**Kick-off: 3-inch FPV racing quadcopter**

The national air-sports federation is tendering for identical craft for its clubs' race training, so that pilots compete on skill and clubs share spares. We will bid with a rolling quadcopter: frame, drives and flight electronics. Clubs add propellers, camera, radios and battery. Plan for 500 craft a year. It is a middle-priced product.

**Flying**
- Four 3-inch (76.2 mm) propellers. Target 3 N from each at full throttle; the structure must bear it.
- Payload 75 g, battery and video together. It loads the top of the craft with up to 8 N in hard turns.
- Three-cell battery, 11.1 V, with XT30 plug. Full throttle lasts seconds. Use is in halls and on dry fields.

**Size and mass**
- At most 80 g as we deliver it.
- It must lie in a 150 x 150 x 30 mm case compartment, with propellers, battery and antennas off and its battery lead laid out.

**What the clubs already own**
- Propellers: 1.5 mm bore, M2 screws on a 5 mm circle.
- Spare motors: four M2 screws on a 9 mm circle.
- Spare control boards: M2 holes, 25.5 x 25.5 mm.
- Cameras: 14 mm wide and high, one M2 screw a side. They must tilt up by at least 25 degrees.
- Antenna leads: 1.13 and 1.37 mm across.
- Some clubs will move to a digital video unit: M2 holes 20 x 20 mm, up to 9 W. The craft should accept it.

**Hard use**
- Beginners crash. It must survive a 1 m fall onto one corner.
- When a corner does break, a club helper must be able to repair the structure at the field with hand tools and no soldering iron. The fewer kinds of spare, the better.

Layout, materials, processes and suppliers are open.

The designer's answer:

**What loads the craft**

Three cases size the structure: 3 N up at each motor, 8 N from the payload on the top, and a corner hitting the floor. The fall is the hardest and the least certain. A craft that lands on one corner mostly spins away, so only part of its energy goes into that corner. I estimate 20 to 30 N at the tip, still to be tested.

**Propellers that miss each other and the body**

A square layout with the motors 86 mm apart would be compact, but the propeller discs would then reach to 43 - 38 = 5 mm from the centre line, where the nose has to hold a 14 mm camera. A square of 105 mm clears the body, but its arms grow from 50 to 56 mm and bend about 45% more. I choose 105 mm across and 86 mm lengthwise. Neighbouring discs clear each other by 9.9 mm, and the top plate's front corners by 1.9 mm. That last gap is small, and a bent propeller may use it up. If it does in a run-up, the arms must splay further.

**A corner that can be replaced**

A one-piece X plate has the fewest pieces, but one broken corner scraps it all. I use four separate arms, clamped between a nose plate below and a tail plate above. The arm is flat, so one shape serves all four corners, two of them turned over. Two screws from below hold each arm: one shared with the control board, the other going into a standoff at the front or a press nut at the rear.

The arm is 3 mm thick and 6 mm wide. Under 3 N, over the 47 mm from clamp to motor, it gives 3 x 47³ / (3 x 22,000 x 13.5) = 0.35 mm. With 30 N at the tip, the stress where the root narrows to 6 mm is 30 x 57 / 9 = 190 MPa.

**Glass or carbon**

Woven carbon is stiffer and lighter. It also conducts, next to bare solder joints and soft leads. Woven glass in epoxy (FR4) insulates, and breaks at about 340 MPa in bending, against the 190 MPa estimated for the fall. Whether the 80 g limit leaves room for it, the scales must show. The price is an arm that rings near 150 Hz, or 9,000 rpm. That lies below hovering speed, but the motors pass through it at low throttle, so the board must be set to idle them above it. All plates and arms are routed from sheet, which needs no dies at this volume. Inside corners are rounded at 0.6 mm or more to suit the bit.

**Height set by camera and video unit**

A 14 mm square camera tilted by 25 degrees is 18.6 mm high, and 20 mm between nose plate and top plate would clear it. But that would leave a digital video unit and the battery strap only 7.5 mm over the ends of the board's screws, so I put the plates 24 mm apart. Two 24 mm standoffs hold the nose. Five of 19.5 mm stand on the tail plate, which lies 4.5 mm higher. All are 4.5 mm aluminium, turned and tapped M2 at both ends. The top plate is notched for the camera, and has two 2.5 mm rails for the battery strap. With 8 N halfway between its supports, 37.8 mm apart, it sees 8 x 37.8 / 4 = 76 N mm, or 18 MPa over the 11.2 mm of material left there.

The camera and antenna mounts are sintered PA12. Their collars slide over standoffs and the plates trap them, so they need no screws of their own. Moulds would not pay for one of each per craft.

**Direct drive, and whether it gives 3 N**

Gears would add mass and a wearing part, so each propeller sits on the bell of a brushless outrunner. The stator is 13 mm across and 3.6 mm high, wound for 5,555 rpm per volt. That gives 1.72 mN m per ampere: 8.6 mN m at the rated 5 A and 15.5 mN m at the 9 A peak. At 40,000 rpm the peak is 0.0155 x 4,190 = 65 W at the shaft.

An ideal 3-inch propeller needs 3^1.5 / √(2 x 1.2 x 0.00456) = 50 W for 3 N. Small propellers turn perhaps 60% of shaft power into useful thrust, so I expect nearer 2.5 N. A larger stator would close the gap, but adds mass at the end of every arm.

The shaft runs in two 2 x 4 x 2 ball bearings, in seats bored in one chucking. The magnets' middle lies 0.2 mm above the stator's, so that they pull the bell down onto the upper bearing. A rotor unbalance of 0.13 g mm would shake with 2.3 N at 40,000 rpm, so each bell is balanced to 0.02 g mm, which leaves 0.35 N.

Motor base and bell cap are 7075 aluminium, milled and turned. The rotor ring is steel, because it closes the magnetic circuit. The shaft is hardened 420 stainless steel, ground. Bearings, wound stators, magnets, clips and screws are bought. Motor screws must be 5 mm long: a 6 mm screw would stand 3 mm above the mounting face, and the windings' cross-overs begin at 2.6 mm.

**One board, floating**

Separate flight and speed controllers would need a taller stack and more wiring. One 30.4 mm board carries both, on rubber dampers that part its gyro from the frame.

Three 1.2 mm leads run along each arm under tape. The front leads loop round the standoffs to the board's front edge; the rear ones come up into its sides from below. No lead pulls taut on the board. The battery leads leave from the rear edge, and a cable tie on the tail plate takes the pull of the plug. Four motors at 9 A and the electronics draw about 37 A, against the plug's 30 A steady and 40 A peak.

**Building and mending it**

The press nuts go into the tail plate first. Arms are laid on the nose plate, covered by the tail plate and screwed from below, into press nuts and standoffs; then come the finished motors and the board. Leads are soldered in the open frame, before the mounts and top plate close it.

To change an arm, the helper cuts the tape, takes off the motor's four screws, holds the board's nylon nut and removes the two arm screws. The arm slides out, and the motor stays soldered.

**Check against the brief**

The larger stator that 3 N of thrust calls for is not in the model that follows. The thrust question, the mass, the fall, the digital unit's supply and the speed of the stall cut-off hold up its release.

- Thrust of 3 N: the structure bears it (met), with 3 x 47 / 9 = 16 MPa in the arm against FR4's 340 MPa. The drive misses it, at an expected 2.5 N; to be tested. For 3 N a larger stator, wound for fewer rpm per volt, must give 50 / 0.6 = 83 W: at (40 - 1) / 4 = 9.75 A, the most that the XT30 plug allows, it must be 83 / (9.75 x 11.1) = 77% efficient, against 65 / (9 x 11.1) = 65% now. With under 1 g a motor left to the 80 g, we must ask the federation: may the mass grow, or will 2.5 N do?
- Payload of 75 g and 8 N on top: met, 18 MPa of the same 340 MPa.
- Supply: met for bursts of seconds, 37 A against the plug's 40 A. Motors and board rely on the propellers' wash, so full current in still air will overheat them. A caught propeller brings that about, so the board is set to cut off any motor that stalls; how fast is to be tested.
- Mass of 80 g: to be weighed. My budget was 63 g; the pieces as drawn add up to about 72 g, and the leads and the board's components add perhaps 5 g. That makes some 77 g, too close to the limit while 5 g of it is a guess.
- Case of 150 x 150 x 30 mm: met. 126 mm wide, 128 mm long with the plug laid out, 29.2 mm high, which leaves 30 - 29.2 = 0.8 mm of play.
- Propeller, motor and board patterns: met, with a 1.5 mm shaft and M2 on 5 mm, M2 on 9 mm, and M2 on 25.5 mm. The dampers need 3 mm holes in the board, to be checked on the clubs' spares. Only 0.3 mm of metal parts the propeller's threads from the bell's openings, so their tightening torque is to be tested.
- Camera tilt of 25 degrees: met for a body up to 14 mm deep, which reaches 9.3 mm above and below its pivot, where 13.6 and 10.4 mm are free. Its 14 mm width has 14.3 mm between the cheeks' bosses. A long lens is to be tested.
- Antenna leads: sockets for both sizes; grip to be tested.
- Digital video unit: the holes are there, the power is not yet. With receiver and regulators, 9 W would draw 1.8 + 0.3 = 2.1 A from a 5 V converter that gives 2 A. The board needs pads that feed the unit from the battery, at 9 / 11.1 = 0.8 A. Over the ends of the board's screws, unit and battery strap get 7.5 + 4 = 11.5 mm together; the clubs' units are to be measured against that. The case leaves no room for a thicker one.
- Fall from 1 m: to be tested.
- Field repair without soldering: met for an arm, and one kind of arm fits every corner.
- Halls and dry fields: met. Board and motors are open, so rain is ruled out.
- Middle price at 500 a year: not costed; the pieces must be priced before we bid.

design.py (build123d, millimetres) builds the pieces and their assembly, and ends with product, the parts list, where each made piece names the folder of its shop programs. Its other words: bodies: what moves as one, the first standing still; joins: how the copies of a body hold; joints: a tree, each at 0 in the pose drawn; flexible: thin and springy; cables: drawn only; order: each copy with the way it comes from, and how far; show: about six seconds of the product at work; in_place: wound, tied or threaded where it sits; carries: the load of its use; yearly: how many are made in a year; spec: the ratings, loads, sizes and flows of such a product; drives: what moves each axis; tools: tool points with their payload; balances: it walks, flies, swims or balances. Part 1 of 2:

FILE: design.py
"""The nose points to -y."""
from math import atan2, asin, cos, hypot, radians, sin, sqrt

from build123d import *


# ---- fasteners
M2, M2_PITCH, M2_CLEAR = 2, 0.4, 2.2
KEY_AF = 1.3                                     # hexagon socket of the button screws
BUTTON_D, BUTTON_H = 3.5, 1.1
HEAD_D, HEAD_H, HEAD_KEY_AF = 3.8, 2, 1.5
PLATE_SCREW_L, MOTOR_SCREW_L, BOARD_SCREW_L = 5, 5, 14
FRONT_ARM_SCREW_L, REAR_ARM_SCREW_L = 10, 7
PRESS_NUT_D, PRESS_NUT_H = 4, 0.8                # flange
PRESS_NUT_HOLE, PRESS_NUT_SHANK_L = 3.2, 1.4
PRESS_NUT_KNURL_D = 3.3                          # the knurl's crests, which cut into the hole
NUT_AF, NUT_H = 4, 1.6

# ---- frame: the arm roots are clamped between the nose plate below and the tail plate above
PLATE_T, ARM_T = 1.5, 3
STANDOFF_D, STANDOFF_EDGE = 4.5, 0.15
NOSE_STANDOFF_L = 24                             # 20 would clear the camera; the rest makes room for an HD video unit
DECK_STANDOFF_L = NOSE_STANDOFF_L - ARM_T - PLATE_T
STANDOFF_THREAD_L, STANDOFF_DRILL_L, M2_CORE = 5, 6.2, 1.6
NOSE_PLATE_Z = BUTTON_H                          # the craft stands on its screw heads
ARM_Z = NOSE_PLATE_Z + PLATE_T
DECK_Z = ARM_Z + ARM_T
DECK_TOP = DECK_Z + PLATE_T
TOP_PLATE_Z = ARM_Z + NOSE_STANDOFF_L

POST_X, TAIL_POST_X = 10, 6
END_POST_Y, ROOT_POST_Y, CENTRE_POST_Y = 43.5, 18.3, 19.5
BOARD_PITCH = 25.5                               # all-in-one board standard, 25.5 x 25.5 M2
VIDEO_PITCH = 20                                 # HD video unit standard, 20 x 20 M2
EAR_R, TAIL_EAR_R, VIDEO_BOSS_R = 2.5, 2.25, 2.2
LOBE_R = 3.1                                     # round each press nut
CORNER_R = 0.6                                   # window corners, just over the router bit's radius
NOTCH_Y = -38.5                                  # centre of the camera notch
FORK_Y, FORK_R = 41.6, 2.4
TOP_SWEEP_Y, DECK_SWEEP_Y, SWEEP_R = 35.5, 38, 30   # where each plate has narrowed to its tail
RAIL_W, RAIL_BLEND_Y, RAIL_BLEND_R = 2.5, 6.6, 1.5   # the rails that the battery strap goes round
WAIST_X, WAIST_R = 11.5, 14                      # lower plates between the arms

# Centres of the corners of each window on the +x side, anticlockwise.
MID_WINDOW_INNER, MID_WINDOW_OUTER = (3.7, 9.9), (7, 11.6)
TOP_TAIL_WINDOW = [(2.6, 21.6), (5.7, 23.2), (5.7, 37.5), (2.6, 36.6)]
DECK_TAIL_WINDOW = [(2.6, 23), (6, 24.5), (6, 39), (2.6, 38.2)]
NOSE_WINDOW = [(2.5, -32.5), (6, -34.7), (6, -19.6), (2.5, -17.9)]
BELLY_WINDOW_W, BELLY_WINDOW_L, BELLY_WINDOW_R = 15, 18, 3   # under the board
SLOT_X, SLOT_Y, SLOT_W, SLOT_L, SLOT_FOOT = 0.8, -27.2, 2, 12, 5.5   # the two L slots

# ---- arm: x runs from its board screw to the motor
ARM_ANGLE, ARM_L, ARM_W = 37.3, 50, 6
PAD_R, FLARE_X, FLARE_R = 2.05, 38.5, 14
TIP_X, TIP_R = 61, 1.9
TIP_WINDOW = [(56, -1.6), (59.7, 0), (56, 1.6)]
CLIP_RELIEF_D = 4.5
ROOT_TAB_Y, ROOT_GAP = (10.1, 13.9), 0.4         # between left and right roots, on the centre line
ROOT_BLEND_X, ROOT_BLEND_R = 6, 1.5
TAPE_X, TAPE_W, TAPE_T = 8, 15, 0.1

# ---- motor: z = 0 is its mounting face
MOTOR_PCD = 9                                    # micro motor standard, 4 x M2 on 9
FOOT_R, FOOT_H = 1.7, 2.2
BASE_WAIST_R, BASE_BLEND_R = 3.2, 1.6
SHOULDER_D, TUBE_D, TUBE_H, STEP_BORE = 5.8, 5, 8.4, 3.2
BEARING_D, BEARING_H, INNER_RING_D, RING_GAP = 4, 2, 2.7, 0.03   # 672ZZ
BEARING_SEAT_D = BEARING_D - 0.01                # a light press
BALL_D, BALLS, SHIELD_T = 0.6, 7, 0.15
WASHER_T = 0.3                                   # nominal: picked in steps of 0.05 for an end play of 0.03 to 0.08
COLLAR_D, COLLAR_T = 2.6, 0.3                    # the cap is pressed home against it, and it bears on the upper bearing
CLIP_D, CLIP_T, GROOVE_D, GROOVE_W = 4, 0.4, 1.5, 0.45       # DIN 6799 1.5
STATOR_D, STATOR_H, STATOR_Z, TEETH = 13, 3.6, 3.9, 9
YOKE_R, TOOTH_W, SHOE_R, SLOT_MOUTH = 3.3, 1.2, 5.9, 1
TURN_T = 0.4
TURNS = [(2.2, 4.7), (2.5, 5.1), (2.7, 4.9), (2.9, 5.2), (3, 4.9), (2.8, 5.1)]   # width and height of each layer of a coil
GLUE = 0.02                                      # bond line
AIR_GAP, MAGNET_T, MAGNET_H, MAGNET_ARC, POLES = 0.2, 1, 4, 24, 12
BELL_D, BELL_Z, BELL_TOP = 17, 3.5, 11
RING_TOP, RING_EDGE_R, RING_LAND = 9, 2, 0.2
SEAT_D, DOME_R, CAP_RIM_D = 7.2, 6.5, 16
CAP_Z, RECESS_D = 7.9, 14                        # the cap's rim stands on a step in the ring
BELL_CEILING = TUBE_H + COLLAR_T
RING_BORE = STATOR_D + 2 * (AIR_GAP + MAGNET_T)
SPACER_H, SPACER_ARC = 0.8, 360 / POLES - MAGNET_ARC - 0.4   # the cap's teeth between the magnets, with 0.05 of play
MAGNET_Z = CAP_Z - MAGNET_H                      # up against the cap and 0.2 above the stator's middle, they pull the bell onto its bearing
PETALS, OPENING_EDGE = 6, 0.15
# The circles that a petal's edge runs round; its outer corners keep the cutter's radius
PETAL = [(5, 0, 1.2), (6.1, -0.4, 1.2), (6.95, -0.8, 0.55), (6.95, 0.8, 0.55), (6.1, 0.4, 1.2)]
VENT_FROM, VENT_TO, VENT_W = 3.85, 7.3, 1.4
PROP_PCD, PROP_HOLE_ANGLE = 5, 30                # micro propeller standard: 1.5 shaft, M2 on 5
SHAFT_D, PROP_SHAFT_D, SHAFT_TOP = 2, 1.5, 14.6
SHAFT_PRESS, SHAFT_END_L = 0.012, 0.6            # a tighter press would yield the cap's hub
JOURNAL_D = SHAFT_D - 0.005                      # slides into the bearings
SHAFT_BOTTOM = -(WASHER_T + GROOVE_W + SHAFT_END_L)
LEAD_IN = 0.1
BELL_TURNS = (30, 30, 0, 18)
LEAD_D = 1.2                                     # silicone wire, 26 AWG inside
SLEEVE_FROM, SLEEVE_L, SLEEVE_Z, SLEEVE_SLOPE, SLEEVE_T = 5.4, 7.6, 2.3, 8, 0.35
SLEEVE_TAPER = 1.2                               # where it has shrunk down onto the leads

# ---- board and supply
VOLTS, RATED_AMPS, PEAK_AMPS = 11.1, 5, 9        # three cells; the currents are those of one motor
TORQUE_PER_AMP, LOADED_RPM = 0.00172, 40000      # N m, from 5555 rpm a volt; the speed with a propeller
THRUST = 3                                       # N asked of each 3-inch propeller, which the structure must bear; the drive is expected to give 2.5
BOARD_W, BOARD_T, BOARD_Z, BOARD_HOLE = 30.4, 1.6, 10.4, 3
DAMPER_D, DAMPER_LIP = 4.5, 0.8
DAMPER_Z = DECK_TOP + PRESS_NUT_H
BOARD_TOP = BOARD_Z + BOARD_T
PHASE_PAD_X, PHASE_PAD_Y, PHASE_HOLE = (1.9, 4.7, 7.5), 14, 1.1
SUPPLY_PAD_X, SUPPLY_PAD_Y, SUPPLY_HOLE = 5.2, 12.7, 2.2   # at the rear edge, so that no lead crosses the board
PHASE_PAD, SUPPLY_PAD = (2.3, 1.7), 3.8
PHASE_SOLDER_H = 1.6
SUPPLY_SOLDER_H = 2.4
VIDEO_WATTS = 9                                  # the most that an HD video unit takes
USB_Y, USB_NOTCH_W, USB_NOTCH_D = -5.1, 9, 1     # the notch keeps the socket's mouth inside the board's edge
SUPPLY_LEAD_D = 2.2                              # 18 AWG silicone wire
PLUG_W, PLUG_H, PLUG_L, PLUG_PITCH, PLUG_Y = 10.2, 5.2, 13.5, 5, 63   # XT30 standard
CUP_D, CUP_L = 2.8, 3
CAPACITOR_D, CAPACITOR_L = 6.3, 11
SHRINK_T, SHRINK_YS = 0.3, (-6, -1.8, 5)         # wall; mouth, shoulder and end along the plug
TIE_Y, TIE_W, TIE_T = 35, 2.5, 0.9

# ---- printed mounts: they slide over their standoffs, and stand between the plates, which the standoffs' screws draw onto them
MOUNT_BORE, MOUNT_D = STANDOFF_D + 0.2, 6.5
CAMERA_W, CAMERA_Y, CAMERA_Z = 14, -34, 13
CAMERA_PLAY = 0.3                                # the camera's screws draw the cheeks in
CHEEK_X, CHEEK_T, CHEEK_R, CHEEK_FOOT = 8.6, 1.6, 3.2, 2.4
CAMERA_COLLAR_H, BRIDGE_H = 5, 2.4
ANTENNA_MOUNT_Z, ANTENNA_MOUNT_H, STAY_W, STAY_T, STAY_R = 13, 3.6, 4, 1.8, 1.4
WHIPS, WHIP_X, WHIP_Z = (1.13, 1.37), 1.6, 15.4  # the standard coaxial leads of receiver and video antenna
SOCKETS = (1.05, 1.25)                           # 0.1 under the whips: each finger presses with 5 N, and holds 3 N
JAW_W, JAW_L, JAW_FLOOR, FINGER_L, JAW_SLIT = 6, 4, 1, 3.5, 0.5

ON_BED = (Align.CENTER, Align.CENTER, Align.MIN)
HANGING = (Align.CENTER, Align.CENTER, Align.MAX)
CORNERS = [(1, -1), (-1, -1), (1, 1), (-1, 1)]   # the pilot's front left, front right, rear left, rear right
B = BOARD_PITCH / 2
BOARD_HOLES = [(sx * B, sy * B) for sx, sy in CORNERS]
NOSE_POSTS = [(s * POST_X, -END_POST_Y) for s in (1, -1)]
FRONT_ROOTS = [(s * POST_X, -ROOT_POST_Y) for s in (1, -1)]
REAR_ROOTS = [(s * POST_X, ROOT_POST_Y) for s in (1, -1)]
TAIL_POSTS = [(0, CENTRE_POST_Y), *((s * TAIL_POST_X, END_POST_Y) for s in (1, -1))]
VIDEO_HOLES = [(sx * VIDEO_PITCH / 2, sy * VIDEO_PITCH / 2) for sx, sy in CORNERS]
# The front motors' pads lie on the board's front edge; those of the rear motors on its sides
PHASE_PADS = [[(sx * x, -PHASE_PAD_Y) if sy < 0 else (sx * PHASE_PAD_Y, x) for x in PHASE_PAD_X] for sx, sy in CORNERS]
SUPPLY_PADS = [(s * SUPPLY_PAD_X, SUPPLY_PAD_Y) for s in (1, -1)]
F = MOTOR_PCD / 2 / sqrt(2)
FEET = [(sx * F, sy * F) for sx, sy in CORNERS]


def polar(r, angle):
    return r * cos(radians(angle)), r * sin(radians(angle))


def on_arm(x, y):
    """A point of the frame's rear left quarter, in the arm's own coordinates."""
    c, s = polar(1, ARM_ANGLE)
    return (x - B) * c + (y - B) * s, (y - B) * c - (x - B) * s


def contour(rounds):
    """The face inside a line that runs anticlockwise, like a belt, round circles (x, y, r). A negative r is a hollow."""
    runs = []
    for (x0, y0, r0), (x1, y1, r1) in zip(rounds, rounds[1:] + rounds[:1]):
        way = atan2(y1 - y0, x1 - x0) - asin((r1 - r0) / hypot(x1 - x0, y1 - y0))
        out = Vector(sin(way), -cos(way))
        runs.append((Vector(x0, y0) + out * r0, Vector(x1, y1) + out * r1))
    edges = []
    for (start, end), (following, _) in zip(runs, runs[1:] + runs[:1]):
        edges += [Edge.make_line(start, end), Edge.make_tangent_arc(end, end - start, following)]
    return Face(Wire(edges))


def both_sides(rounds):
    """The +x half's circles, followed by their mirror images."""
    return rounds + [(-x, y, r) for x, y, r in reversed(rounds) if x]


def window(corners):
    return contour([(x, y, CORNER_R) for x, y in corners])


def pair(face):
    return [face, face.mirror(Plane.YZ)]


# ---------------------------------------------------------------- plates and arms
WAIST = [(B, -B, LOBE_R), (WAIST_X + WAIST_R, 0, -WAIST_R), (B, B, LOBE_R)]


def tail(sweep_y):
    return [(TAIL_POST_X + TAIL_EAR_R + SWEEP_R, sweep_y, -SWEEP_R), (TAIL_POST_X, END_POST_Y, TAIL_EAR_R), (0, FORK_Y, -FORK_R)]


def make_top_plate():
    v = VIDEO_PITCH / 2
    outer, inner = v + RAIL_W / 2 + RAIL_BLEND_R, v - RAIL_W / 2 - RAIL_BLEND_R
    (xi, yi), (xo, yo) = MID_WINDOW_INNER, MID_WINDOW_OUTER
    edge = contour(both_sides([
        (0, NOTCH_Y, EAR_R - POST_X), (POST_X, -END_POST_Y, EAR_R), (POST_X, -ROOT_POST_Y, EAR_R),
        (v, -v, VIDEO_BOSS_R), (outer, -RAIL_BLEND_Y, -RAIL_BLEND_R), (outer, RAIL_BLEND_Y, -RAIL_BLEND_R), (v, v, VIDEO_BOSS_R),
        (POST_X, ROOT_POST_Y, EAR_R), *tail(TOP_SWEEP_Y)]))
    strap_window = contour([
        (xi, -yi, CORNER_R), (xo, -yo, CORNER_R), (v, -v, -VIDEO_BOSS_R), (inner, -RAIL_BLEND_Y, RAIL_BLEND_R),
        (inner, RAIL_BLEND_Y, RAIL_BLEND_R), (v, v, -VIDEO_BOSS_R), (xo, yo, CORNER_R), (xi, yi, CORNER_R)])
    with BuildSketch() as l_slot:
        with Locations((SLOT_X, SLOT_Y)):
            Rectangle(SLOT_W, SLOT_L, align=Align.MIN)
            Rectangle(SLOT_FOOT, SLOT_W, align=Align.MIN)
        fillet(l_slot.vertices(), CORNER_R)
    with BuildPart() as plate:
        with BuildSketch():
            add(edge)
            add([*pair(strap_window), *pair(window(TOP_TAIL_WINDOW)), *pair(l_slot.face())], mode=Mode.SUBTRACT)
        extrude(amount=PLATE_T)
        with Locations(*NOSE_POSTS, *FRONT_ROOTS, *TAIL_POSTS, *VIDEO_HOLES):
            Hole(M2_CLEAR / 2)
    return plate.part


def make_nose_plate():
    """The lower bottom plate: floor of the camera bay, and the underside of the arm clamp."""
    edge = contour(both_sides([
        (POST_X, -END_POST_Y, EAR_R), (POST_X + EAR_R + EAR_R, -ROOT_POST_Y - 1, -EAR_R), *WAIST, (POST_X, ROOT_POST_Y, EAR_R),
        (0, CENTRE_POST_Y + STANDOFF_D, -2 * STANDOFF_D)]))   # clears the key for the centre standoff
    with BuildPart() as plate:
        with BuildSketch():
            add(edge)
            add(pair(window(NOSE_WINDOW)), mode=Mode.SUBTRACT)
            RectangleRounded(BELLY_WINDOW_W, BELLY_WINDOW_L, BELLY_WINDOW_R, mode=Mode.SUBTRACT)
        extrude(amount=PLATE_T)
        with Locations(*NOSE_POSTS, *FRONT_ROOTS, *REAR_ROOTS, *BOARD_HOLES):
            Hole(M2_CLEAR / 2)
    return plate.part


def make_tail_plate():
    """The upper bottom plate: it lies on the arm roots, carries the press nuts and runs back to the tail."""
    edge = contour(both_sides([(POST_X, -ROOT_POST_Y, EAR_R), *WAIST, *tail(DECK_SWEEP_Y)]))
    with BuildPart() as plate:
        with BuildSketch():
            add(edge)
            add(pair(window(DECK_TAIL_WINDOW)), mode=Mode.SUBTRACT)
            RectangleRounded(BELLY_WINDOW_W, BELLY_WINDOW_L, BELLY_WINDOW_R, mode=Mode.SUBTRACT)
        extrude(amount=PLATE_T)
        with Locations(*FRONT_ROOTS, *TAIL_POSTS):
            Hole(M2_CLEAR / 2)
        with Locations(*BOARD_HOLES, *REAR_ROOTS):
            Hole(PRESS_NUT_HOLE / 2)
    return plate.part


def make_arm():
    """One shape serves all four corners; two are turned over."""
    lug, flare = on_arm(POST_X, ROOT_POST_Y), ARM_W / 2 + FLARE_R
    edge = contour([
        (0, 0, ARM_W / 2), (FLARE_X, -flare, -FLARE_R), (ARM_L - F, -F, PAD_R), (ARM_L + F, -F, PAD_R), (TIP_X, 0, TIP_R),
        (ARM_L + F, F, PAD_R), (ARM_L - F, F, PAD_R), (FLARE_X, flare, -FLARE_R),
        (ROOT_BLEND_X, ARM_W / 2 + ROOT_BLEND_R, -ROOT_BLEND_R), (*lug, EAR_R),
        *((*on_arm(ROOT_GAP / 2 + CORNER_R, y), CORNER_R) for y in reversed(ROOT_TAB_Y))])
    with BuildPart() as arm:
        with BuildSketch():
            add(edge)
            add(window(TIP_WINDOW), mode=Mode.SUBTRACT)
        extrude(amount=ARM_T)
        with Locations((0, 0), lug, *((ARM_L + x, y) for x, y in FEET)):
            Hole(M2_CLEAR / 2)
        with Locations((ARM_L, 0)):
            Hole(CLIP_RELIEF_D / 2)
    return arm.part


# ---------------------------------------------------------------- standoffs and mounts
def standoff(length):
    point = M2_CORE / 2 * 0.6                    # the 118 degree drill point
    with BuildPart() as post:
        Cylinder(STANDOFF_D / 2, length, align=ON_BED)
        chamfer(post.edges().filter_by(GeomType.CIRCLE), STANDOFF_EDGE)
        for end in (Plane.XY, Plane.XY.offset(length).reverse()):
            with Locations(end):
                Cylinder(M2 / 2, STANDOFF_THREAD_L, align=ON_BED, mode=Mode.SUBTRACT)
                Cylinder(M2_CORE / 2, STANDOFF_DRILL_L, align=ON_BED, mode=Mode.SUBTRACT)
            with Locations(end.offset(STANDOFF_DRILL_L)):
                Cone(M2_CORE / 2, 0, point, align=ON_BED, mode=Mode.SUBTRACT)
    return post.part


def make_nose_standoff():
    return standoff(NOSE_STANDOFF_L)


def make_deck_standoff():
    return standoff(DECK_STANDOFF_L)


def make_camera_mount():
    """Two collars on the second pair of standoffs, a bridge, and a cheek each side of the camera bay that reaches from plate to plate"""
    pivot, boss_h = (CAMERA_Y, CAMERA_Z), CHEEK_X - (CAMERA_W + CAMERA_PLAY) / 2
    collar_z, front, post = TOP_PLATE_Z - CAMERA_COLLAR_H, CAMERA_Y - CHEEK_R, -ROOT_POST_Y
    with BuildPart() as mount:
        with BuildSketch(Plane.YZ.offset(CHEEK_X)):
            Polygon((CAMERA_Y - CHEEK_FOOT / 2, ARM_Z), (CAMERA_Y + CHEEK_FOOT / 2, ARM_Z), (CAMERA_Y + CHEEK_R, CAMERA_Z), (post - MOUNT_D, collar_z),
                    (post, collar_z), (post, TOP_PLATE_Z), (front, TOP_PLATE_Z), (front, CAMERA_Z), align=None)
        extrude(amount=CHEEK_T)
        with Locations(Plane.YZ.offset(CHEEK_X - boss_h)):
            with Locations(pivot):
                Cone(CHEEK_R - boss_h + 0.2, CHEEK_R - 0.2, boss_h, align=ON_BED)
        with Locations((*FRONT_ROOTS[0], collar_z)):
            Cylinder(MOUNT_D / 2, CAMERA_COLLAR_H, align=ON_BED)
        mirror(about=Plane.YZ)
        with Locations((0, post, collar_z)):
            Box(2 * POST_X, BRIDGE_H, BRIDGE_H, align=ON_BED)
        with Locations(*FRONT_ROOTS):
            Hole(MOUNT_BORE / 2)
        with Locations(Plane.YZ):
            with Locations(pivot):
                Hole(M2_CLEAR / 2)
    return mount.part


def make_antenna_mount():
    """Two collars on the tail standoffs, each with a stay from plate to plate, and between them two sprung sockets for whip antennas"""
    top, slit_z = ANTENNA_MOUNT_Z + ANTENNA_MOUNT_H, WHIP_Z - FINGER_L
    with BuildPart() as mount:
        with BuildSketch(Plane.XY.offset(ANTENNA_MOUNT_Z)):
            with GridLocations(2 * TAIL_POST_X, 0, 2, 1):
                Circle(MOUNT_D / 2)
            Rectangle(2 * TAIL_POST_X, JAW_L)
        extrude(amount=ANTENNA_MOUNT_H)
        with BuildSketch(Plane.XY.offset(DECK_TOP)):
            with GridLocations(2 * TAIL_POST_X, 0, 2, 1):
                RectangleRounded(STAY_W, MOUNT_BORE / 2 + STAY_T, STAY_R, align=(Align.CENTER, Align.MAX))
        extrude(amount=DECK_STANDOFF_L)
        with Locations((0, 0, slit_z - JAW_FLOOR)):
            Box(JAW_W, JAW_L, top - slit_z + JAW_FLOOR, align=ON_BED)
        with GridLocations(2 * TAIL_POST_X, 0, 2, 1):
            Hole(MOUNT_BORE / 2)
        with Locations((0, 0, slit_z)), GridLocations(WHIP_X, 0, 3, 1):
            Box(JAW_SLIT, JAW_L, top - slit_z, align=ON_BED, mode=Mode.SUBTRACT)
        for side, socket, whip in zip((1, -1), SOCKETS, WHIPS):
            with Locations(Plane((side * WHIP_X, JAW_L / 2, WHIP_Z), z_dir=(0, 1, 0))):
                CounterSinkHole(socket / 2, whip / 2 + LEAD_IN, JAW_L, 90)
    return mount.part


# ---------------------------------------------------------------- motor
def make_motor_base():
    """Four tapped feet and the tube that carries the stator outside and the bearings inside."""
    star = [r for k in range(4) for r in ((*polar(BASE_WAIST_R + BASE_BLEND_R, 90 * k), -BASE_BLEND_R), (*polar(MOTOR_PCD / 2, 90 * k + 45), FOOT_R))]
    with BuildPart() as base:
        extrude(contour(star), amount=FOOT_H, dir=(0, 0, 1))
        Cylinder(SHOULDER_D / 2, STATOR_Z, align=ON_BED)
        Cylinder(TUBE_D / 2, TUBE_H, align=ON_BED)
        Hole(STEP_BORE / 2)
        with Locations((0, 0, 0), (0, 0, TUBE_H - BEARING_H)):
            Cylinder(BEARING_SEAT_D / 2, BEARING_H, align=ON_BED, mode=Mode.SUBTRACT)
        rims = base.edges().filter_by(GeomType.CIRCLE).group_by(Axis.Z)
        chamfer([*rims[-1], *(e for e in rims[0] if e.is_closed)], LEAD_IN)
        with Locations(*FEET):
            Hole(M2 / 2)
    return base.part


def dome_height(r):
    return BELL_TOP - DOME_R + sqrt(DOME_R ** 2 - (r - SEAT_D / 2) ** 2)


def bell_openings():
    with BuildSketch() as openings:
        with PolarLocations(0, PETALS):
            add(contour(PETAL))
        with PolarLocations((VENT_FROM + VENT_TO) / 2, PETALS, 180 / PETALS):
            SlotOverall(VENT_TO - VENT_FROM, VENT_W)
    return openings.sketch


def ring_sector(inner_r, height, arc):
    """A piece that lies against the rotor ring's bore, centred on +x."""
    with BuildPart() as sector:
        with BuildSketch(Plane.XZ.rotated((0, 0, -arc / 2))):
            with Locations((inner_r, 0)):
                Rectangle(RING_BORE / 2 - GLUE - inner_r, height, align=Align.MIN)
        revolve(axis=Axis.Z, revolution_arc=arc)
    return sector.part


def make_bell_cap():
    """The spoked dome, with the propeller's seat on top and the teeth that space the magnets below."""
    r, seat, openings = CAP_RIM_D / 2, (SEAT_D / 2, BELL_TOP), bell_openings()
    spacer = ring_sector(RECESS_D / 2, SPACER_H, SPACER_ARC)
    with BuildPart() as cap:
        with BuildSketch(Plane.XZ):
            with BuildLine():
                Polyline((r, dome_height(r)), (r, CAP_Z + LEAD_IN), (r - LEAD_IN, CAP_Z), (RECESS_D / 2, CAP_Z), (RECESS_D / 2, BELL_CEILING),
                         (SHAFT_D / 2, BELL_CEILING), (SHAFT_D / 2, BELL_TOP), seat)
                RadiusArc(seat, (r, dome_height(r)), DOME_R)
            make_face()
        revolve(axis=Axis.Z)
        extrude(openings, amount=BELL_TOP, dir=(0, 0, 1), mode=Mode.SUBTRACT)
        on_top = cap.edges().filter_by(lambda e: e.bounding_box().min.Z > BELL_CEILING + LEAD_IN)
        chamfer(on_top.filter_by(lambda e: SEAT_D / 2 + LEAD_IN < hypot((e @ 0.5).X, (e @ 0.5).Y) < r - LEAD_IN), OPENING_EDGE)
        with Locations((0, 0, BELL_TOP)), PolarLocations(PROP_PCD / 2, 4, PROP_HOLE_ANGLE):
            CounterSinkHole(M2 / 2, M2 / 2 + OPENING_EDGE, counter_sink_angle=90)
        with Locations((0, 0, CAP_Z - SPACER_H)), PolarLocations(0, POLES, 180 / POLES):
            add(spacer)
    return cap.part


RING_SEAT_R = CAP_RIM_D / 2 + GLUE
RING_LIP_R = RING_SEAT_R + RING_LAND
RING_EDGE_Z = RING_TOP - sqrt(RING_EDGE_R ** 2 - (RING_EDGE_R - BELL_D / 2 + RING_LIP_R) ** 2)


def make_rotor_ring():
    """The back iron of the magnets; its rounded shoulder runs on into the cap's dome."""
    r = BELL_D / 2
    with BuildPart() as ring:
        with BuildSketch(Plane.XZ):
            with BuildLine():
                Polyline((r, RING_EDGE_Z), (r, BELL_Z + 2 * LEAD_IN), (r - 2 * LEAD_IN, BELL_Z), (RING_BORE / 2, BELL_Z), (RING_BORE / 2, CAP_Z),
                         (RING_SEAT_R, CAP_Z), (RING_SEAT_R, RING_TOP), (RING_LIP_R, RING_TOP))
                RadiusArc((RING_LIP_R, RING_TOP), (r, RING_EDGE_Z), RING_EDGE_R)
            make_face()
        revolve(axis=Axis.Z)
    return ring.part


def make_shaft():
    with BuildPart() as shaft:
        with Locations((0, 0, SHAFT_BOTTOM)):
            Cylinder(JOURNAL_D / 2, TUBE_H - SHAFT_BOTTOM, align=ON_BED)
        with Locations((0, 0, TUBE_H)):
            Cylinder(COLLAR_D / 2, COLLAR_T, align=ON_BED)
        with Locations((0, 0, BELL_CEILING)):
            Cylinder((SHAFT_D + SHAFT_PRESS) / 2, BELL_TOP - BELL_CEILING, align=ON_BED)
        with Locations((0, 0, BELL_TOP)):
            Cylinder(PROP_SHAFT_D / 2, SHAFT_TOP - BELL_TOP, align=ON_BED)
        rims = shaft.edges().filter_by(GeomType.CIRCLE).group_by(Axis.Z)
        chamfer([*rims[0], *rims[-1], rims[-2].sort_by(SortBy.RADIUS)[-1]], LEAD_IN)
        with BuildSketch(Plane.XY.offset(-WASHER_T)):
            Circle(SHAFT_D)
            Circle(GROOVE_D / 2, mode=Mode.SUBTRACT)
        extrude(amount=-GROOVE_W, mode=Mode.SUBTRACT)
    return shaft.part


def make_magnet():
    return ring_sector(RING_BORE / 2 - MAGNET_T, MAGNET_H, MAGNET_ARC)


def make_stator_core():
    with BuildPart() as core:
        with BuildSketch(Plane.XY.offset(STATOR_Z)):
            Circle(STATOR_D / 2)
            RegularPolygon(SHOE_R, TEETH, major_radius=False, rotation=180 / TEETH, mode=Mode.SUBTRACT)
            with PolarLocations(STATOR_D / 2, TEETH, 180 / TEETH):
                Rectangle(2, SLOT_MOUTH, mode=Mode.SUBTRACT)
            with PolarLocations((YOKE_R + SHOE_R) / 2, TEETH):
                Rectangle(SHOE_R - YOKE_R + 0.4, TOOTH_W)
            Circle(YOKE_R)
            Circle(TUBE_D / 2 + GLUE, mode=Mode.SUBTRACT)
        extrude(amount=STATOR_H)
    return core.part


def sleeve_plane():
    """The mouth of the lead sleeve, facing along the leads toward the body."""
    run, drop = polar(1, SLEEVE_SLOPE)
    return Plane((-SLEEVE_FROM, 0, SLEEVE_Z), x_dir=(0, 1, 0), z_dir=(-run, 0, -drop))


def make_winding():
    """Nine coils, the ring of cross-overs under them, and the three phase ends that go into the sleeve."""
    first, middle = SHOE_R - TURN_T * len(TURNS), STATOR_Z + STATOR_H / 2
    with BuildPart() as coil:
        for k, (width, height) in enumerate(TURNS):
            with BuildSketch(Plane.YZ.offset(first + k * TURN_T)):
                with Locations((0, middle)):
                    RectangleRounded(width, height, 1)
                    Rectangle(TOOTH_W, STATOR_H, mode=Mode.SUBTRACT)
            extrude(amount=TURN_T)
    with BuildPart() as winding:
        with PolarLocations(0, TEETH):
            add(coil.part)
        with BuildSketch(Plane.XY.offset(SLEEVE_Z + 0.3)):
            Circle(first + 2.5 * TURN_T)
            Circle(first + 1.2 * TURN_T, mode=Mode.SUBTRACT)
        extrude(amount=0.7)
        with BuildSketch(sleeve_plane().offset(-1.2)):
            SlotOverall(1.6 * LEAD_D, 0.8 * LEAD_D)
        extrude(amount=1.3)
        with BuildSketch(sleeve_plane()):
            SlotOverall(3 * LEAD_D + 0.1, LEAD_D + 0.1)
        extrude(amount=1.5)
    return winding.part


def make_lead_sleeve():
    with BuildPart() as sleeve:
        with BuildSketch(sleeve_plane()):
            SlotOverall(3 * LEAD_D + 0.1 + 2 * SLEEVE_T, LEAD_D + 0.1 + 2 * SLEEVE_T)
            SlotOverall(3 * LEAD_D + 0.1, LEAD_D + 0.1, mode=Mode.SUBTRACT)
        extrude(amount=SLEEVE_L)
        end = sleeve.faces().sort_by(Axis.X)[0]
        chamfer(end.outer_wire().edges(), SLEEVE_T - 0.1, SLEEVE_TAPER, reference=end)
    return sleeve.part


def make_bearing_outer_ring():
    """With its balls and shields."""
    pitch_r = (BEARING_D + SHAFT_D) / 4
    with BuildPart() as ring:
        Cylinder(BEARING_D / 2, BEARING_H, align=ON_BED)
        Hole(INNER_RING_D / 2 + RING_GAP)
        with Locations((0, 0, BEARING_H / 2)):
            Cylinder(2 * pitch_r - INNER_RING_D / 2, BEARING_H - 2 * SHIELD_T, mode=Mode.SUBTRACT)
            with PolarLocations(pitch_r, BALLS, 10):
                Sphere(BALL_D / 2, rotation=(0, 90, 0))
    return ring.part


def make_bearing_inner_ring():
    with BuildPart() as ring:
        Cylinder(INNER_RING_D / 2, BEARING_H, align=ON_BED)
        Hole(SHAFT_D / 2)
        with Locations((0, 0, BEARING_H / 2)):
            Torus((BEARING_D + SHAFT_D) / 4, BALL_D / 2 + 0.01, mode=Mode.SUBTRACT)
    return ring.part


def make_thrust_washer():
    with BuildPart() as washer:
        Cylinder(INNER_RING_D / 2, WASHER_T, align=ON_BED)
        Hole(SHAFT_D / 2 + RING_GAP)
    return washer.part


def make_shaft_clip():
    with BuildPart() as clip:
        with BuildSketch():
            Circle(CLIP_D / 2)
            Circle(GROOVE_D / 2, mode=Mode.SUBTRACT)
            Rectangle(CLIP_D, 0.85 * GROOVE_D, align=(Align.MIN, Align.CENTER), mode=Mode.SUBTRACT)
            with PolarLocations(GROOVE_D / 2, 2, 115, 260):
                Circle(GROOVE_D / 3, mode=Mode.SUBTRACT)
        extrude(amount=CLIP_T)
    return clip.part


# ---------------------------------------------------------------- board, wiring and fasteners
def make_control_board():
    with BuildPart() as board:
        with BuildSketch():
            RectangleRounded(BOARD_W, BOARD_W, BOARD_W / 2 - B)
            with Locations((-BOARD_W / 2, USB_Y)):
                RectangleRounded(2 * USB_NOTCH_D, USB_NOTCH_W, CORNER_R, mode=Mode.SUBTRACT)
        extrude(amount=BOARD_T)
        with Locations(*BOARD_HOLES):
            Hole(BOARD_HOLE / 2)
        with Locations(*(pad for pads in PHASE_PADS for pad in pads)):
            Hole(PHASE_HOLE / 2)
        with Locations(*SUPPLY_PADS):
            Hole(SUPPLY_HOLE / 2)
    return board.part


def solder_joint(d, height):
    """The mound over a lead's end on its pad."""
    with BuildPart() as joint:
        with BuildSketch(Plane.XZ):
            Ellipse(d / 2, height)
            Rectangle(d, height, align=Align.MIN, mode=Mode.INTERSECT)
        revolve(axis=Axis.Z)
    return joint.part


def make_damper():
    with BuildPart() as damper:
        Cylinder(DAMPER_D / 2, BOARD_TOP + DAMPER_LIP - DAMPER_Z, align=ON_BED)
        chamfer(damper.edges().filter_by(GeomType.CIRCLE), 0.3)
        with BuildSketch(Plane.XY.offset(BOARD_Z - DAMPER_Z)):
            Circle(DAMPER_D)
            Circle(BOARD_HOLE / 2, mode=Mode.SUBTRACT)
        extrude(amount=BOARD_T, mode=Mode.SUBTRACT)
        Hole(M2 / 2)
    return damper.part


def make_tape_band():
    """One turn round the arm and its three leads; z = 0 is the arm's top."""
    with BuildPart() as band:
        for grow, mode in ((TAPE_T, Mode.ADD), (0, Mode.SUBTRACT)):
            wires = [(side * LEAD_D, LEAD_D / 2, LEAD_D / 2 + 0.05 + grow) for side in (1, -1)]
            edges = [(side * (ARM_W / 2 - 0.02), z, 0.02 + grow) for side, z in ((-1, -0.02), (-1, 0.02 - ARM_T), (1, 0.02 - ARM_T), (1, -0.02))]
            extrude(Plane.YZ * contour(wires + edges), amount=TAPE_W, dir=(1, 0, 0), mode=mode)
    return band.part


def make_battery_plug():
    """XT30 male plug: z = 0 is its underside, the cups point to -y and the keyed mouth to +y"""
    with BuildPart() as plug:
        for wall, start, mode in ((0, 0, Mode.ADD), (0.6, PLUG_L / 2, Mode.SUBTRACT)):
            with BuildSketch(Plane.XZ.offset(-start)) as shell:
                with Locations((0, PLUG_H / 2)):
                    Rectangle(PLUG_W - 2 * wall, PLUG_H - 2 * wall)
                fillet(shell.vertices().group_by(Axis.X)[0], 2.2 - wall)
            extrude(amount=start - PLUG_L, mode=mode)
        for d, length in ((CUP_D, CUP_L), (2, 1 - PLUG_L)):
            with BuildSketch(Plane.XZ):
                with Locations(*((side * PLUG_PITCH / 2, PLUG_H / 2) for side in (1, -1))):
                    Circle(d / 2)
            extrude(amount=length)
    return plug.part


def make_capacitor():
    """It lies on the plug, with its legs bent down to the cups"""
    axis_z, cup_top, leg_d = PLUG_H + CAPACITOR_D / 2, (PLUG_H + CUP_D) / 2, 0.5
    with BuildPart() as can:
        with BuildSketch(Plane.XZ):
            with Locations((0, axis_z)):
                Circle(CAPACITOR_D / 2)
        extrude(amount=-CAPACITOR_L)
        fillet(can.edges().filter_by(GeomType.CIRCLE), 0.5)
        for side in (1, -1):
            with BuildLine() as leg:
                FilletPolyline((side * 1.25, 0.5, axis_z), (side * 1.25, -1.2, axis_z), (side * PLUG_PITCH / 2, -1.2, axis_z - 2),
                               (side * PLUG_PITCH / 2, -1.2, cup_top), radius=0.6)
            with BuildSketch(Plane(leg.line @ 0, z_dir=leg.line % 0)):
                Circle(leg_d / 2)
            sweep(path=leg.line)
    return can.part


def make_plug_sleeve():
    """Shrunk over the plug's cups and the capacitor's legs, so that nothing shorts them; z = 0 is the plug's underside"""
    with BuildPart() as sleeve:
        for grow, mode in ((SHRINK_T, Mode.ADD), (0, Mode.SUBTRACT)):
            corner, cup = 0.02 + grow, CUP_D / 2 + 0.1 + grow
            body = both_sides([(PLUG_W / 2, 0, corner), (PLUG_W / 2, PLUG_H, corner), (0, PLUG_H + CAPACITOR_D / 2, CAPACITOR_D / 2 + corner)])
            mouth = both_sides([(PLUG_PITCH / 2, PLUG_H / 2 - 0.1, cup), (PLUG_PITCH / 2, PLUG_H / 2 + 0.1, cup), (0, PLUG_H / 2 + 0.3, cup)])
            loft([Plane.XZ.offset(-y) * contour(rounds) for y, rounds in zip(SHRINK_YS, (mouth, body, body))], ruled=True, mode=mode)
    return sleeve.part


def make_cable_tie():
    """Drawn round the tail plate's spine and into both battery leads, it takes the pull on the plug; z = 0 is the plate's underside"""
    width, height = 2 * SUPPLY_LEAD_D + 0.1, PLATE_T + 0.9 * SUPPLY_LEAD_D
    with BuildPart() as tie:
        with BuildSketch(Plane.XZ):
            with Locations((0, height / 2)):
                RectangleRounded(width + 2 * TIE_T, height + 2 * TIE_T, TIE_T + 0.2)
                RectangleRounded(width, height, 0.2, mode=Mode.SUBTRACT)
        extrude(amount=TIE_W / 2, both=True)
        with Locations((0, 0, -0.2)):
            Box(4.4, 4.4, 3.2, align=HANGING)
    return tie.part


def button_screw(length):
    with BuildPart() as screw:
        with BuildSketch(Plane.XZ):
            with BuildLine():
                Polyline((0.95, BUTTON_H), (0, BUTTON_H), (0, -length), (M2 / 2 - 0.2, -length), (M2 / 2, 0.2 - length), (M2 / 2, 0), (BUTTON_D / 2, 0), (BUTTON_D / 2, 0.35))
                RadiusArc((0.95, BUTTON_H), (BUTTON_D / 2, 0.35), BUTTON_D / 2)
            make_face()
        revolve(axis=Axis.Z)
        with BuildSketch(Plane.XY.offset(BUTTON_H)):
            RegularPolygon(KEY_AF / 2, 6, major_radius=False)
        extrude(amount=-0.9, mode=Mode.SUBTRACT)
    return screw.part


def make_motor_screw():
    with BuildPart() as screw:
        Cylinder(HEAD_D / 2, HEAD_H, align=ON_BED)
        Cylinder(M2 / 2, MOTOR_SCREW_L, align=HANGING)
        rims = screw.edges().filter_by(GeomType.CIRCLE).group_by(Axis.Z)
        chamfer([*rims[0], *rims[-1]], 0.2)
        with BuildSketch(Plane.XY.offset(HEAD_H)):
            RegularPolygon(HEAD_KEY_AF / 2, 6, major_radius=False)
        extrude(amount=-1.1, mode=Mode.SUBTRACT)
    return screw.part


def make_press_nut():
    with BuildPart() as nut:
        Cylinder(PRESS_NUT_D / 2, PRESS_NUT_H, align=ON_BED)
        Cylinder(PRESS_NUT_KNURL_D / 2, PRESS_NUT_SHANK_L, align=HANGING)
        chamfer(nut.edges().group_by(Axis.Z)[0], 0.15)
        Hole(M2 / 2)
    return nut.part


def make_board_nut():
    with BuildPart() as nut:
        with BuildSketch():
            RegularPolygon(NUT_AF / 2, 6, major_radius=False, rotation=30)
            Circle(M2 / 2, mode=Mode.SUBTRACT)
        extrude(amount=NUT_H)
    return nut.part

# ---------------------------------------------------------------- places
ARM_TOPS = [Pos(sx * B, sy * B, DECK_Z) * Rot(0, 0, sy * (90 - sx * (90 - ARM_ANGLE))) for sx, sy in CORNERS]
ARMS = [top * (Pos(0, 0, -ARM_T) if sx == sy else Rot(180, 0, 0)) for top, (sx, sy) in zip(ARM_TOPS, CORNERS)]
MOTORS = [top * Pos(ARM_L, 0, 0) for top in ARM_TOPS]
ROTORS = [Pos(motor.position) * Rot(0, 0, turn) for motor, turn in zip(MOTORS, BELL_TURNS)]
MAGNETS = [Pos(0, 0, MAGNET_Z) * Rot(0, 0, 360 / POLES * k) for k in range(POLES)]
BEARING_ZS = (0, TUBE_H - BEARING_H)
UPWARD = Rot(180, 0, 0)

if __name__ == "__main__":
    arm, tape, press_nut, damper, board_nut = make_arm(), make_tape_band(), make_press_nut(), make_damper(), make_board_nut()
    nose_standoff, deck_standoff = make_nose_standoff(), make_deck_standoff()
    base, core, winding, sleeve = make_motor_base(), make_stator_core(), make_winding(), make_lead_sleeve()
    cap, rotor_ring, magnet, reversed_magnet, shaft = make_bell_cap(), make_rotor_ring(), make_magnet(), make_magnet(), make_shaft()
    outer_ring, inner_ring, washer, clip = make_bearing_outer_ring(), make_bearing_inner_ring(), make_thrust_washer(), make_shaft_clip()
    plate_screw, board_screw, motor_screw = button_screw(PLATE_SCREW_L), button_screw(BOARD_SCREW_L), make_motor_screw()
    front_arm_screw, rear_arm_screw = button_screw(FRONT_ARM_SCREW_L), button_screw(REAR_ARM_SCREW_L)
    phase_joint, supply_joint = solder_joint(PHASE_PAD[0], PHASE_SOLDER_H), solder_joint(SUPPLY_PAD, SUPPLY_SOLDER_H)
    assembly = Compound(children=[
        Pos(0, 0, NOSE_PLATE_Z) * make_nose_plate(),  # Nose plate-1
        Pos(0, 0, DECK_Z) * make_tail_plate(),  # Tail plate-1
        Pos(0, 0, TOP_PLATE_Z) * make_top_plate(),  # Top plate-1
        *[place * arm for place in ARMS],  # Arm
        *[Pos(x, y, DECK_TOP) * press_nut for x, y in BOARD_HOLES + REAR_ROOTS],  # Press nut
        *[Pos(x, y, ARM_Z) * nose_standoff for x, y in NOSE_POSTS],  # Nose standoff
        *[Pos(x, y, DECK_TOP) * deck_standoff for x, y in FRONT_ROOTS + TAIL_POSTS],  # Deck standoff
        *[Pos(x, y, TOP_PLATE_Z + PLATE_T) * plate_screw for x, y in NOSE_POSTS + FRONT_ROOTS + TAIL_POSTS],  # Plate screw
        *[Pos(x, y, NOSE_PLATE_Z) * UPWARD * plate_screw for x, y in NOSE_POSTS],  # Plate screw
        *[Pos(x, y, DECK_Z) * UPWARD * plate_screw for x, y in TAIL_POSTS],  # Plate screw
        *[Pos(x, y, NOSE_PLATE_Z) * UPWARD * front_arm_screw for x, y in FRONT_ROOTS],  # Front arm screw
        *[Pos(x, y, NOSE_PLATE_Z) * UPWARD * rear_arm_screw for x, y in REAR_ROOTS],  # Rear arm screw
        *[Pos(x, y, NOSE_PLATE_Z) * UPWARD * board_screw for x, y in BOARD_HOLES],  # Board screw
        Pos(0, 0, BOARD_Z) * make_control_board(),  # Control board-1
        *[Pos(x, y, BOARD_TOP) * phase_joint for pads in PHASE_PADS for x, y in pads],  # Solder joint
        *[Pos(x, y, BOARD_TOP) * supply_joint for x, y in SUPPLY_PADS],  # Battery solder joint
        *[Pos(x, y, DAMPER_Z) * damper for x, y in BOARD_HOLES],  # Damper
        *[Pos(x, y, BOARD_TOP + DAMPER_LIP) * board_nut for x, y in BOARD_HOLES],  # Board nut
        make_camera_mount(),  # Camera mount-1
        Pos(0, END_POST_Y, 0) * make_antenna_mount(),  # Antenna mount-1
        *[motor * base for motor in MOTORS],  # Motor base
        *[motor * Pos(x, y, -ARM_T) * UPWARD * motor_screw for motor in MOTORS for x, y in FEET],  # Motor screw
        *[motor * core for motor in MOTORS],  # Stator core
        *[motor * winding for motor in MOTORS],  # Stator winding
        *[motor * sleeve for motor in MOTORS],  # Lead sleeve
        *[motor * Pos(0, 0, z) * outer_ring for motor in MOTORS for z in BEARING_ZS],  # Bearing outer ring
        *[rotor * Pos(0, 0, z) * inner_ring for rotor in ROTORS for z in BEARING_ZS],  # Bearing inner ring
        *[rotor * cap for rotor in ROTORS],  # Bell cap
        *[rotor * rotor_ring for rotor in ROTORS],  # Rotor ring
        *[rotor * place * magnet for rotor in ROTORS for place in MAGNETS[::2]],  # Magnet
        *[rotor * place * reversed_magnet for rotor in ROTORS for place in MAGNETS[1::2]],  # Reversed magnet
        *[rotor * shaft for rotor in ROTORS],  # Motor shaft
        *[rotor * Pos(0, 0, -WASHER_T) * washer for rotor in ROTORS],  # Thrust washer
        *[rotor * Pos(0, 0, -WASHER_T - CLIP_T) * clip for rotor in ROTORS],  # Shaft clip
        *[top * Pos(TAPE_X, 0, 0) * tape for top in ARM_TOPS],  # Tape band
        Pos(0, PLUG_Y, SHRINK_T) * make_battery_plug(),  # Battery plug-1
        Pos(0, PLUG_Y, SHRINK_T) * make_capacitor(),  # Capacitor-1
        Pos(0, PLUG_Y, SHRINK_T) * make_plug_sleeve(),  # Plug sleeve-1
        Pos(0, TIE_Y, DECK_Z) * make_cable_tie(),  # Cable tie-1
    ])


# ---------------------------------------------------------------- product
def copies(piece, *numbers):
    return [f"{piece}-{n}" for n in numbers]


def share(piece, motor, each):
    """The copies of a piece that belong to one motor."""
    return copies(piece, *range((motor - 1) * each + 1, motor * each + 1))


def thread(male, start, end):
    return {"male": male, "d": M2, "pitch": M2_PITCH, "from": list(start), "to": list(end)}


def bought_button_screw(length):
    return {"bought": f"button head socket screw M2 x {length}, ISO 7380 form, 10.9", "material": "steel", "finish": "blackened steel",
            "threads": [thread(True, (0, 0, 0), (0, 0, -length))]}


def put(names, way=(0, 0, 1), travel=30):
    return {"put": names, "from": list(way), "travel": travel}


BELOW = (0, 0, -1)
FOUR = (1, 2, 3, 4)
ROTOR_NAMES = ("front left rotor", "front right rotor", "rear left rotor", "rear right rotor")
SPINS = (-1, 1, 1, -1)                           # diagonal pairs turn the same way
LAMINATE = {"material": "FR4", "finish": "#3c3e3e plastic"}
MOUNT = {"material": "PA12", "finish": "black plastic"}
STATOR = "wound brushless motor stator 13 x 3.6, 9 slots, 5555 KV, 12.6 V 9 A, with leads"   # 9 A is its peak, in the propeller's wash
MAGNET, POLE_KINDS = "neodymium arc magnet N48SH, 15.36 x 13.4 x 4, 24 degrees", ("Magnet", "Reversed magnet")
SOLDER = {"material": "tin", "finish": "tin"}
SOLDER_JOINTS = copies("Solder joint", *range(1, 13)) + copies("Battery solder joint", 1, 2)
BEARING = "ball bearing 672ZZ, 2 x 4 x 2, shielded"


def rotor_copies(n):
    return [f"Bell cap-{n}", f"Rotor ring-{n}", f"Motor shaft-{n}", f"Shaft clip-{n}", f"Thrust washer-{n}",
            *(pole for kind in POLE_KINDS for pole in share(kind, n, POLES // 2)), *share("Bearing inner ring", n, 2)]


def motor_joins(n):
    return [[f"Stator core-{n}", f"Motor base-{n}", "glue"],   # down on its shoulder, with the sleeve between two feet
            [f"Motor shaft-{n}", f"Bell cap-{n}", "press"],   # pressed home to its collar, with retaining compound
            [f"Rotor ring-{n}", f"Bell cap-{n}", "glue"], [f"Shaft clip-{n}", f"Motor shaft-{n}", "snap"],
            *([ring, f"Motor base-{n}", "press"] for ring in share("Bearing outer ring", n, 2)),
            *([pole, f"Rotor ring-{n}", "glue"] for kind in POLE_KINDS for pole in share(kind, n, POLES // 2)),
            [f"Tape band-{n}", f"Arm-{n}", "glue"]]


def motor_steps(n):
    lower, upper = ([f"Bearing outer ring-{k}", f"Bearing inner ring-{k}"] for k in (2 * n - 1, 2 * n))
    return [
        # Once its glue has cured, each bell is balanced in two planes to 0.02 g mm, with putty in the gaps between its magnets
        {"group": f"bell {n}", "steps": [{"put": [f"Bell cap-{n}"]}, put([f"Motor shaft-{n}"], BELOW), put([f"Rotor ring-{n}"], BELOW),
                                         *(put(share(kind, n, POLES // 2), BELOW) for kind in POLE_KINDS)]},
        {"group": f"motor {n}", "steps": [
            {"put": [f"Motor base-{n}"]}, put(lower, BELOW), put(upper), put([f"Stator core-{n}", f"Stator winding-{n}", f"Lead sleeve-{n}"]),
            put([f"@bell {n}"]), put([f"Thrust washer-{n}"], BELOW), put([f"Shaft clip-{n}"], (*polar(-1, BELL_TURNS[n - 1]), 0), 10)]},
        put([f"@motor {n}"]), put(share("Motor screw", n, 4), BELOW)]


def cable(d, points):
    return {"d": d, "finish": "black rubber", "through": [["frame", list(at), list(way)] for at, way in points]}


# Places and headings of the phase leads between tape and pad, mirrored into the rear left quarter. No bend is tighter than three
# diameters, and the leads hang free of dampers and routed edges, so that the board floats.
# The front leads rise, loop round the front of the standoff through the camera bay, and come back onto their pads.
FRONT_CURLS = [
    [((15.5, 18.2, 6.7), (-1, 0.15, 0.3)), ((13.1, 19.5, 7.7), (-0.95, 1.1, 0.6)), ((10.3, 23.2, 8.6), (-1.05, 0.8, 0.15)),
     ((6.1, 24, 9.6), (-1.15, -0.35, 0.3)), ((2.4, 21.6, 10.2), (-0.6, -0.8, 0.25)), ((1.4, 18, 11.9), (0.1, -0.75, 0.4))],
    [((15.9, 17, 7.5), (-1.1, 0.2, 0.6)), ((13.2, 19.1, 9.1), (-0.55, 1.1, 0.4)), ((10.7, 22.4, 10.2), (-1.1, 0.7, 0.2)),
     ((6.7, 22.9, 10.8), (-1.1, -0.35, 0.15)), ((4.3, 21.1, 11.6), (-0.6, -0.95, 0.4)), ((3.8, 17.5, 12.6), (0.25, -1.05, 0.1))],
    [((16.8, 15.8, 7.8), (-1, 0.1, 0.7)), ((13.4, 19.2, 10.6), (-0.25, 1, 0.25)), ((10.8, 22.3, 11.6), (-1.05, 0.45, 0.25)),
     ((7.7, 22.4, 12.5), (-0.95, -0.35, 0.3)), ((5.5, 20.5, 13.2), (-0.55, -1, 0.2)), ((5.1, 17.1, 13.5), (0.25, -1, -0.05))]]
FRONT_LANDINGS = [(0, -1.2, -0.15), (0.05, -0.5, 0), (1, -0.5, -0.4)]
# The rear leads pass outside the damper and come up into their holes from below
REAR_CURLS = [
    [((16.3, 15.9, 7.5), (-0.35, -1.05, 0.45)), ((16, 12.1, 8.4), (-0.1, -0.85, 0)), ((15.2, 9.5, 8.8), (-0.5, -1.05, 0.4))],
    [((17.2, 14.2, 7.1), (-0.2, -0.9, 0.15)), ((16.7, 9.4, 7.8), (-0.3, -0.9, 0)), ((15.3, 6.7, 8.5), (-0.75, -1.25, 0.7))],
    [((18, 12.9, 6.2), (-0.5, -1.05, 0)), ((17, 8.5, 6.6), (-0.3, -1.2, 0.25)), ((15.3, 4.9, 8), (-0.45, -1, 0.55))]]
REAR_LANDINGS = [(-0.5, -0.75, 1.15), (-0.4, -0.6, 0.95), (-0.3, -0.7, 1)]


def phase_lead(n, phase):
    (sx, sy), top, motor = CORNERS[n], ARM_TOPS[n], MOTORS[n]
    across, inward, mouth = sx * sy * (1 - phase) * LEAD_D, -Plane(top).x_dir, Plane(motor * sleeve_plane().location)
    in_sleeve = [(mouth.from_local_coords((across, 0, s)), mouth.z_dir) for s in (1.5, SLEEVE_L)]
    on_the_arm = [((top * Pos(s, across, LEAD_D / 2)).position, inward) for s in (ARM_L - 19, TAPE_X + TAPE_W, TAPE_X + 1)]
    if sy < 0:
        to_pad = FRONT_CURLS[phase] + [((PHASE_PAD_X[phase], PHASE_PAD_Y, BOARD_TOP + LEAD_D / 2), FRONT_LANDINGS[phase])]
    else:
        to_pad = REAR_CURLS[phase] + [((PHASE_PAD_Y, PHASE_PAD_X[2 - phase], BOARD_Z), REAR_LANDINGS[phase])]
    return cable(LEAD_D, in_sleeve + on_the_arm + [tuple((sx * x, sy * y, z) for x, y, z in point) for point in to_pad])


def battery_lead(side):
    """Straight off the board's rear edge, past the centre standoff, under the cable tie and out between the tail standoffs"""
    r, back = SUPPLY_LEAD_D / 2, (0, 1, 0)
    low, cup_x, cup_z = DECK_TOP + r, side * PLUG_PITCH / 2, SHRINK_T + PLUG_H / 2
    return cable(SUPPLY_LEAD_D, [
        ((side * SUPPLY_PAD_X, SUPPLY_PAD_Y, BOARD_TOP + r), (0, 1, 0.2)), ((side * SUPPLY_PAD_X, CENTRE_POST_Y - 2, BOARD_TOP + r + 0.3), (0, 1, -0.1)),
        ((side * r, TIE_Y - TIE_W, low), back), ((side * r, END_POST_Y - 2, low), back),
        ((cup_x, PLUG_Y + SHRINK_YS[0], cup_z), back), ((cup_x, PLUG_Y - CUP_L, cup_z), back)])


def spin(turns):
    return {name: 360 * t * way for name, t, way in zip(ROTOR_NAMES, turns, SPINS)}


product = {
    "name": "(FG1) 3-inch FPV quadcopter",
    "yearly": 500,
    "pieces": {
        "Top plate": {"folder": "top_plate", **LAMINATE},
        "Nose plate": {"folder": "nose_plate", **LAMINATE},
        "Tail plate": {"folder": "tail_plate", **LAMINATE},
        "Arm": {"folder": "arm", **LAMINATE},
        "Nose standoff": {"folder": "nose_standoff", "material": "aluminium 6061-T6", "finish": "black anodised"},
        "Deck standoff": {"folder": "deck_standoff", "material": "aluminium 6061-T6", "finish": "black anodised"},
        "Camera mount": {"folder": "camera_mount", **MOUNT},
        "Antenna mount": {"folder": "antenna_mount", **MOUNT},
        "Motor base": {"folder": "motor_base", "material": "aluminium 7075-T6", "finish": "#0a9fd8 anodised"},
        "Bell cap": {"folder": "bell_cap", "material": "aluminium 7075-T6", "finish": "#0b86b4 anodised"},
        "Rotor ring": {"folder": "rotor_ring", "material": "free-cutting steel 11SMnPb30", "finish": "black paint"},
        "Motor shaft": {"folder": "motor_shaft", "material": "stainless steel 420", "finish": "stainless steel"},
        "Control board": {"folder": "control_board", "material": "FR4", "finish": "black plastic"},
        "Stator core": {"bought": STATOR, "material": "silicon steel", "finish": "#5d6b4e paint", "grams": 1.7},
        "Stator winding": {"bought": STATOR, "material": "copper", "finish": "copper", "grams": 1.1},
        "Lead sleeve": {"bought": STATOR, "material": "rubber", "finish": "black rubber", "grams": 0.04},
        "Magnet": {"bought": f"{MAGNET}, north pole inside", "material": "neodymium", "finish": "nickel", "grams": 0.09},
        "Reversed magnet": {"bought": f"{MAGNET}, south pole inside", "material": "neodymium", "finish": "nickel", "grams": 0.09},
        "Bearing outer ring": {"bought": BEARING, "material": "steel", "finish": "steel", "grams": 0.07},   # with the balls, which roll at their own speed
        "Bearing inner ring": {"bought": BEARING, "material": "steel", "finish": "steel", "grams": 0.04},
        "Thrust washer": {"bought": "brass shim washer 2 x 2.7 x 0.3", "material": "brass", "finish": "brass"},
        "Shaft clip": {"bought": "DIN6799 1.5"},
        "Motor screw": {"bought": f"ISO4762 M2x{MOTOR_SCREW_L}", "finish": "blackened steel"},
        "Plate screw": bought_button_screw(PLATE_SCREW_L),
        "Front arm screw": bought_button_screw(FRONT_ARM_SCREW_L),
        "Rear arm screw": bought_button_screw(REAR_ARM_SCREW_L),
        "Board screw": bought_button_screw(BOARD_SCREW_L),
        "Press nut": {"bought": "knurled press nut M2 for 1.5 sheet, 3.2 hole", "material": "steel", "finish": "zinc steel",
                      "threads": [thread(False, (0, 0, -PRESS_NUT_SHANK_L), (0, 0, PRESS_NUT_H))]},
        "Damper": {"bought": "rubber damping grommet M2 for a 3 mm board hole", "material": "rubber", "finish": "black rubber"},
        "Board nut": {"bought": "nylon hexagon nut M2", "material": "PA6", "finish": "black plastic", "threads": [thread(False, (0, 0, 0), (0, 0, NUT_H))]},
        "Solder joint": {"bought": "lead-free solder SAC305, for a 26 AWG lead", **SOLDER, "grams": 0.02},
        "Battery solder joint": {"bought": "lead-free solder SAC305, for an 18 AWG lead", **SOLDER, "grams": 0.1},
        "Tape band": {"bought": "adhesive tape, 15 wide", "material": "PET", "finish": "#9a9ea0 plastic", "flexible": True},
        "Battery plug": {"bought": "XT30 male battery plug, 30 A, 40 A peak", "material": "PA6", "finish": "yellow plastic", "grams": 0.9},
        "Capacitor": {"bought": "low-ESR electrolytic capacitor 220 uF 25 V, 6.3 x 11", "material": "aluminium", "finish": "black plastic", "grams": 0.5},
        "Plug sleeve": {"bought": "adhesive-lined heat-shrink tube 12, 3:1", "material": "rubber", "finish": "black rubber"},
        "Cable tie": {"bought": "miniature nylon cable tie, 2.5 wide, drawn up and cut off", "material": "PA6", "finish": "black plastic"},
    },
    "bodies": {"frame": ["Nose plate-1"], **{name: rotor_copies(n) for n, name in zip(FOUR, ROTOR_NAMES)}},
    "joins": [
        *(join for n in FOUR for join in motor_joins(n)),
        *([nut, "Tail plate-1", "press"] for nut in copies("Press nut", *range(1, 7))),
        *([joint, "Control board-1", "solder"] for joint in SOLDER_JOINTS),
        ["Capacitor-1", "Battery plug-1", "solder"], ["Plug sleeve-1", "Battery plug-1", "glue"], ["Cable tie-1", "Tail plate-1", "tie"]],
    "joints": [{"name": name, "type": "hinge", "on": "frame", "moves": name, "at": list(motor.position), "axis": [0, 0, 1]} for name, motor in zip(ROTOR_NAMES, MOTORS)],
    "drives": [{"joint": name, "by": [f"Stator core-{n}", f"Rotor ring-{n}"], "rated": TORQUE_PER_AMP * RATED_AMPS, "peak": TORQUE_PER_AMP * PEAK_AMPS,
                "speed": 6 * LOADED_RPM} for n, name in zip(FOUR, ROTOR_NAMES)],
    # The propellers that make it fly are fitted by the pilot, as are camera, radios and battery
    "tools": [{"on": "Top plate-1", "at": [0, 0, TOP_PLATE_Z + PLATE_T], "payload_kg": 0.075}],   # battery and video system
    "balances": True,
    "carries": [{"on": ["Top plate-1"], "newtons": 8}],   # the payload in a 10 g turn
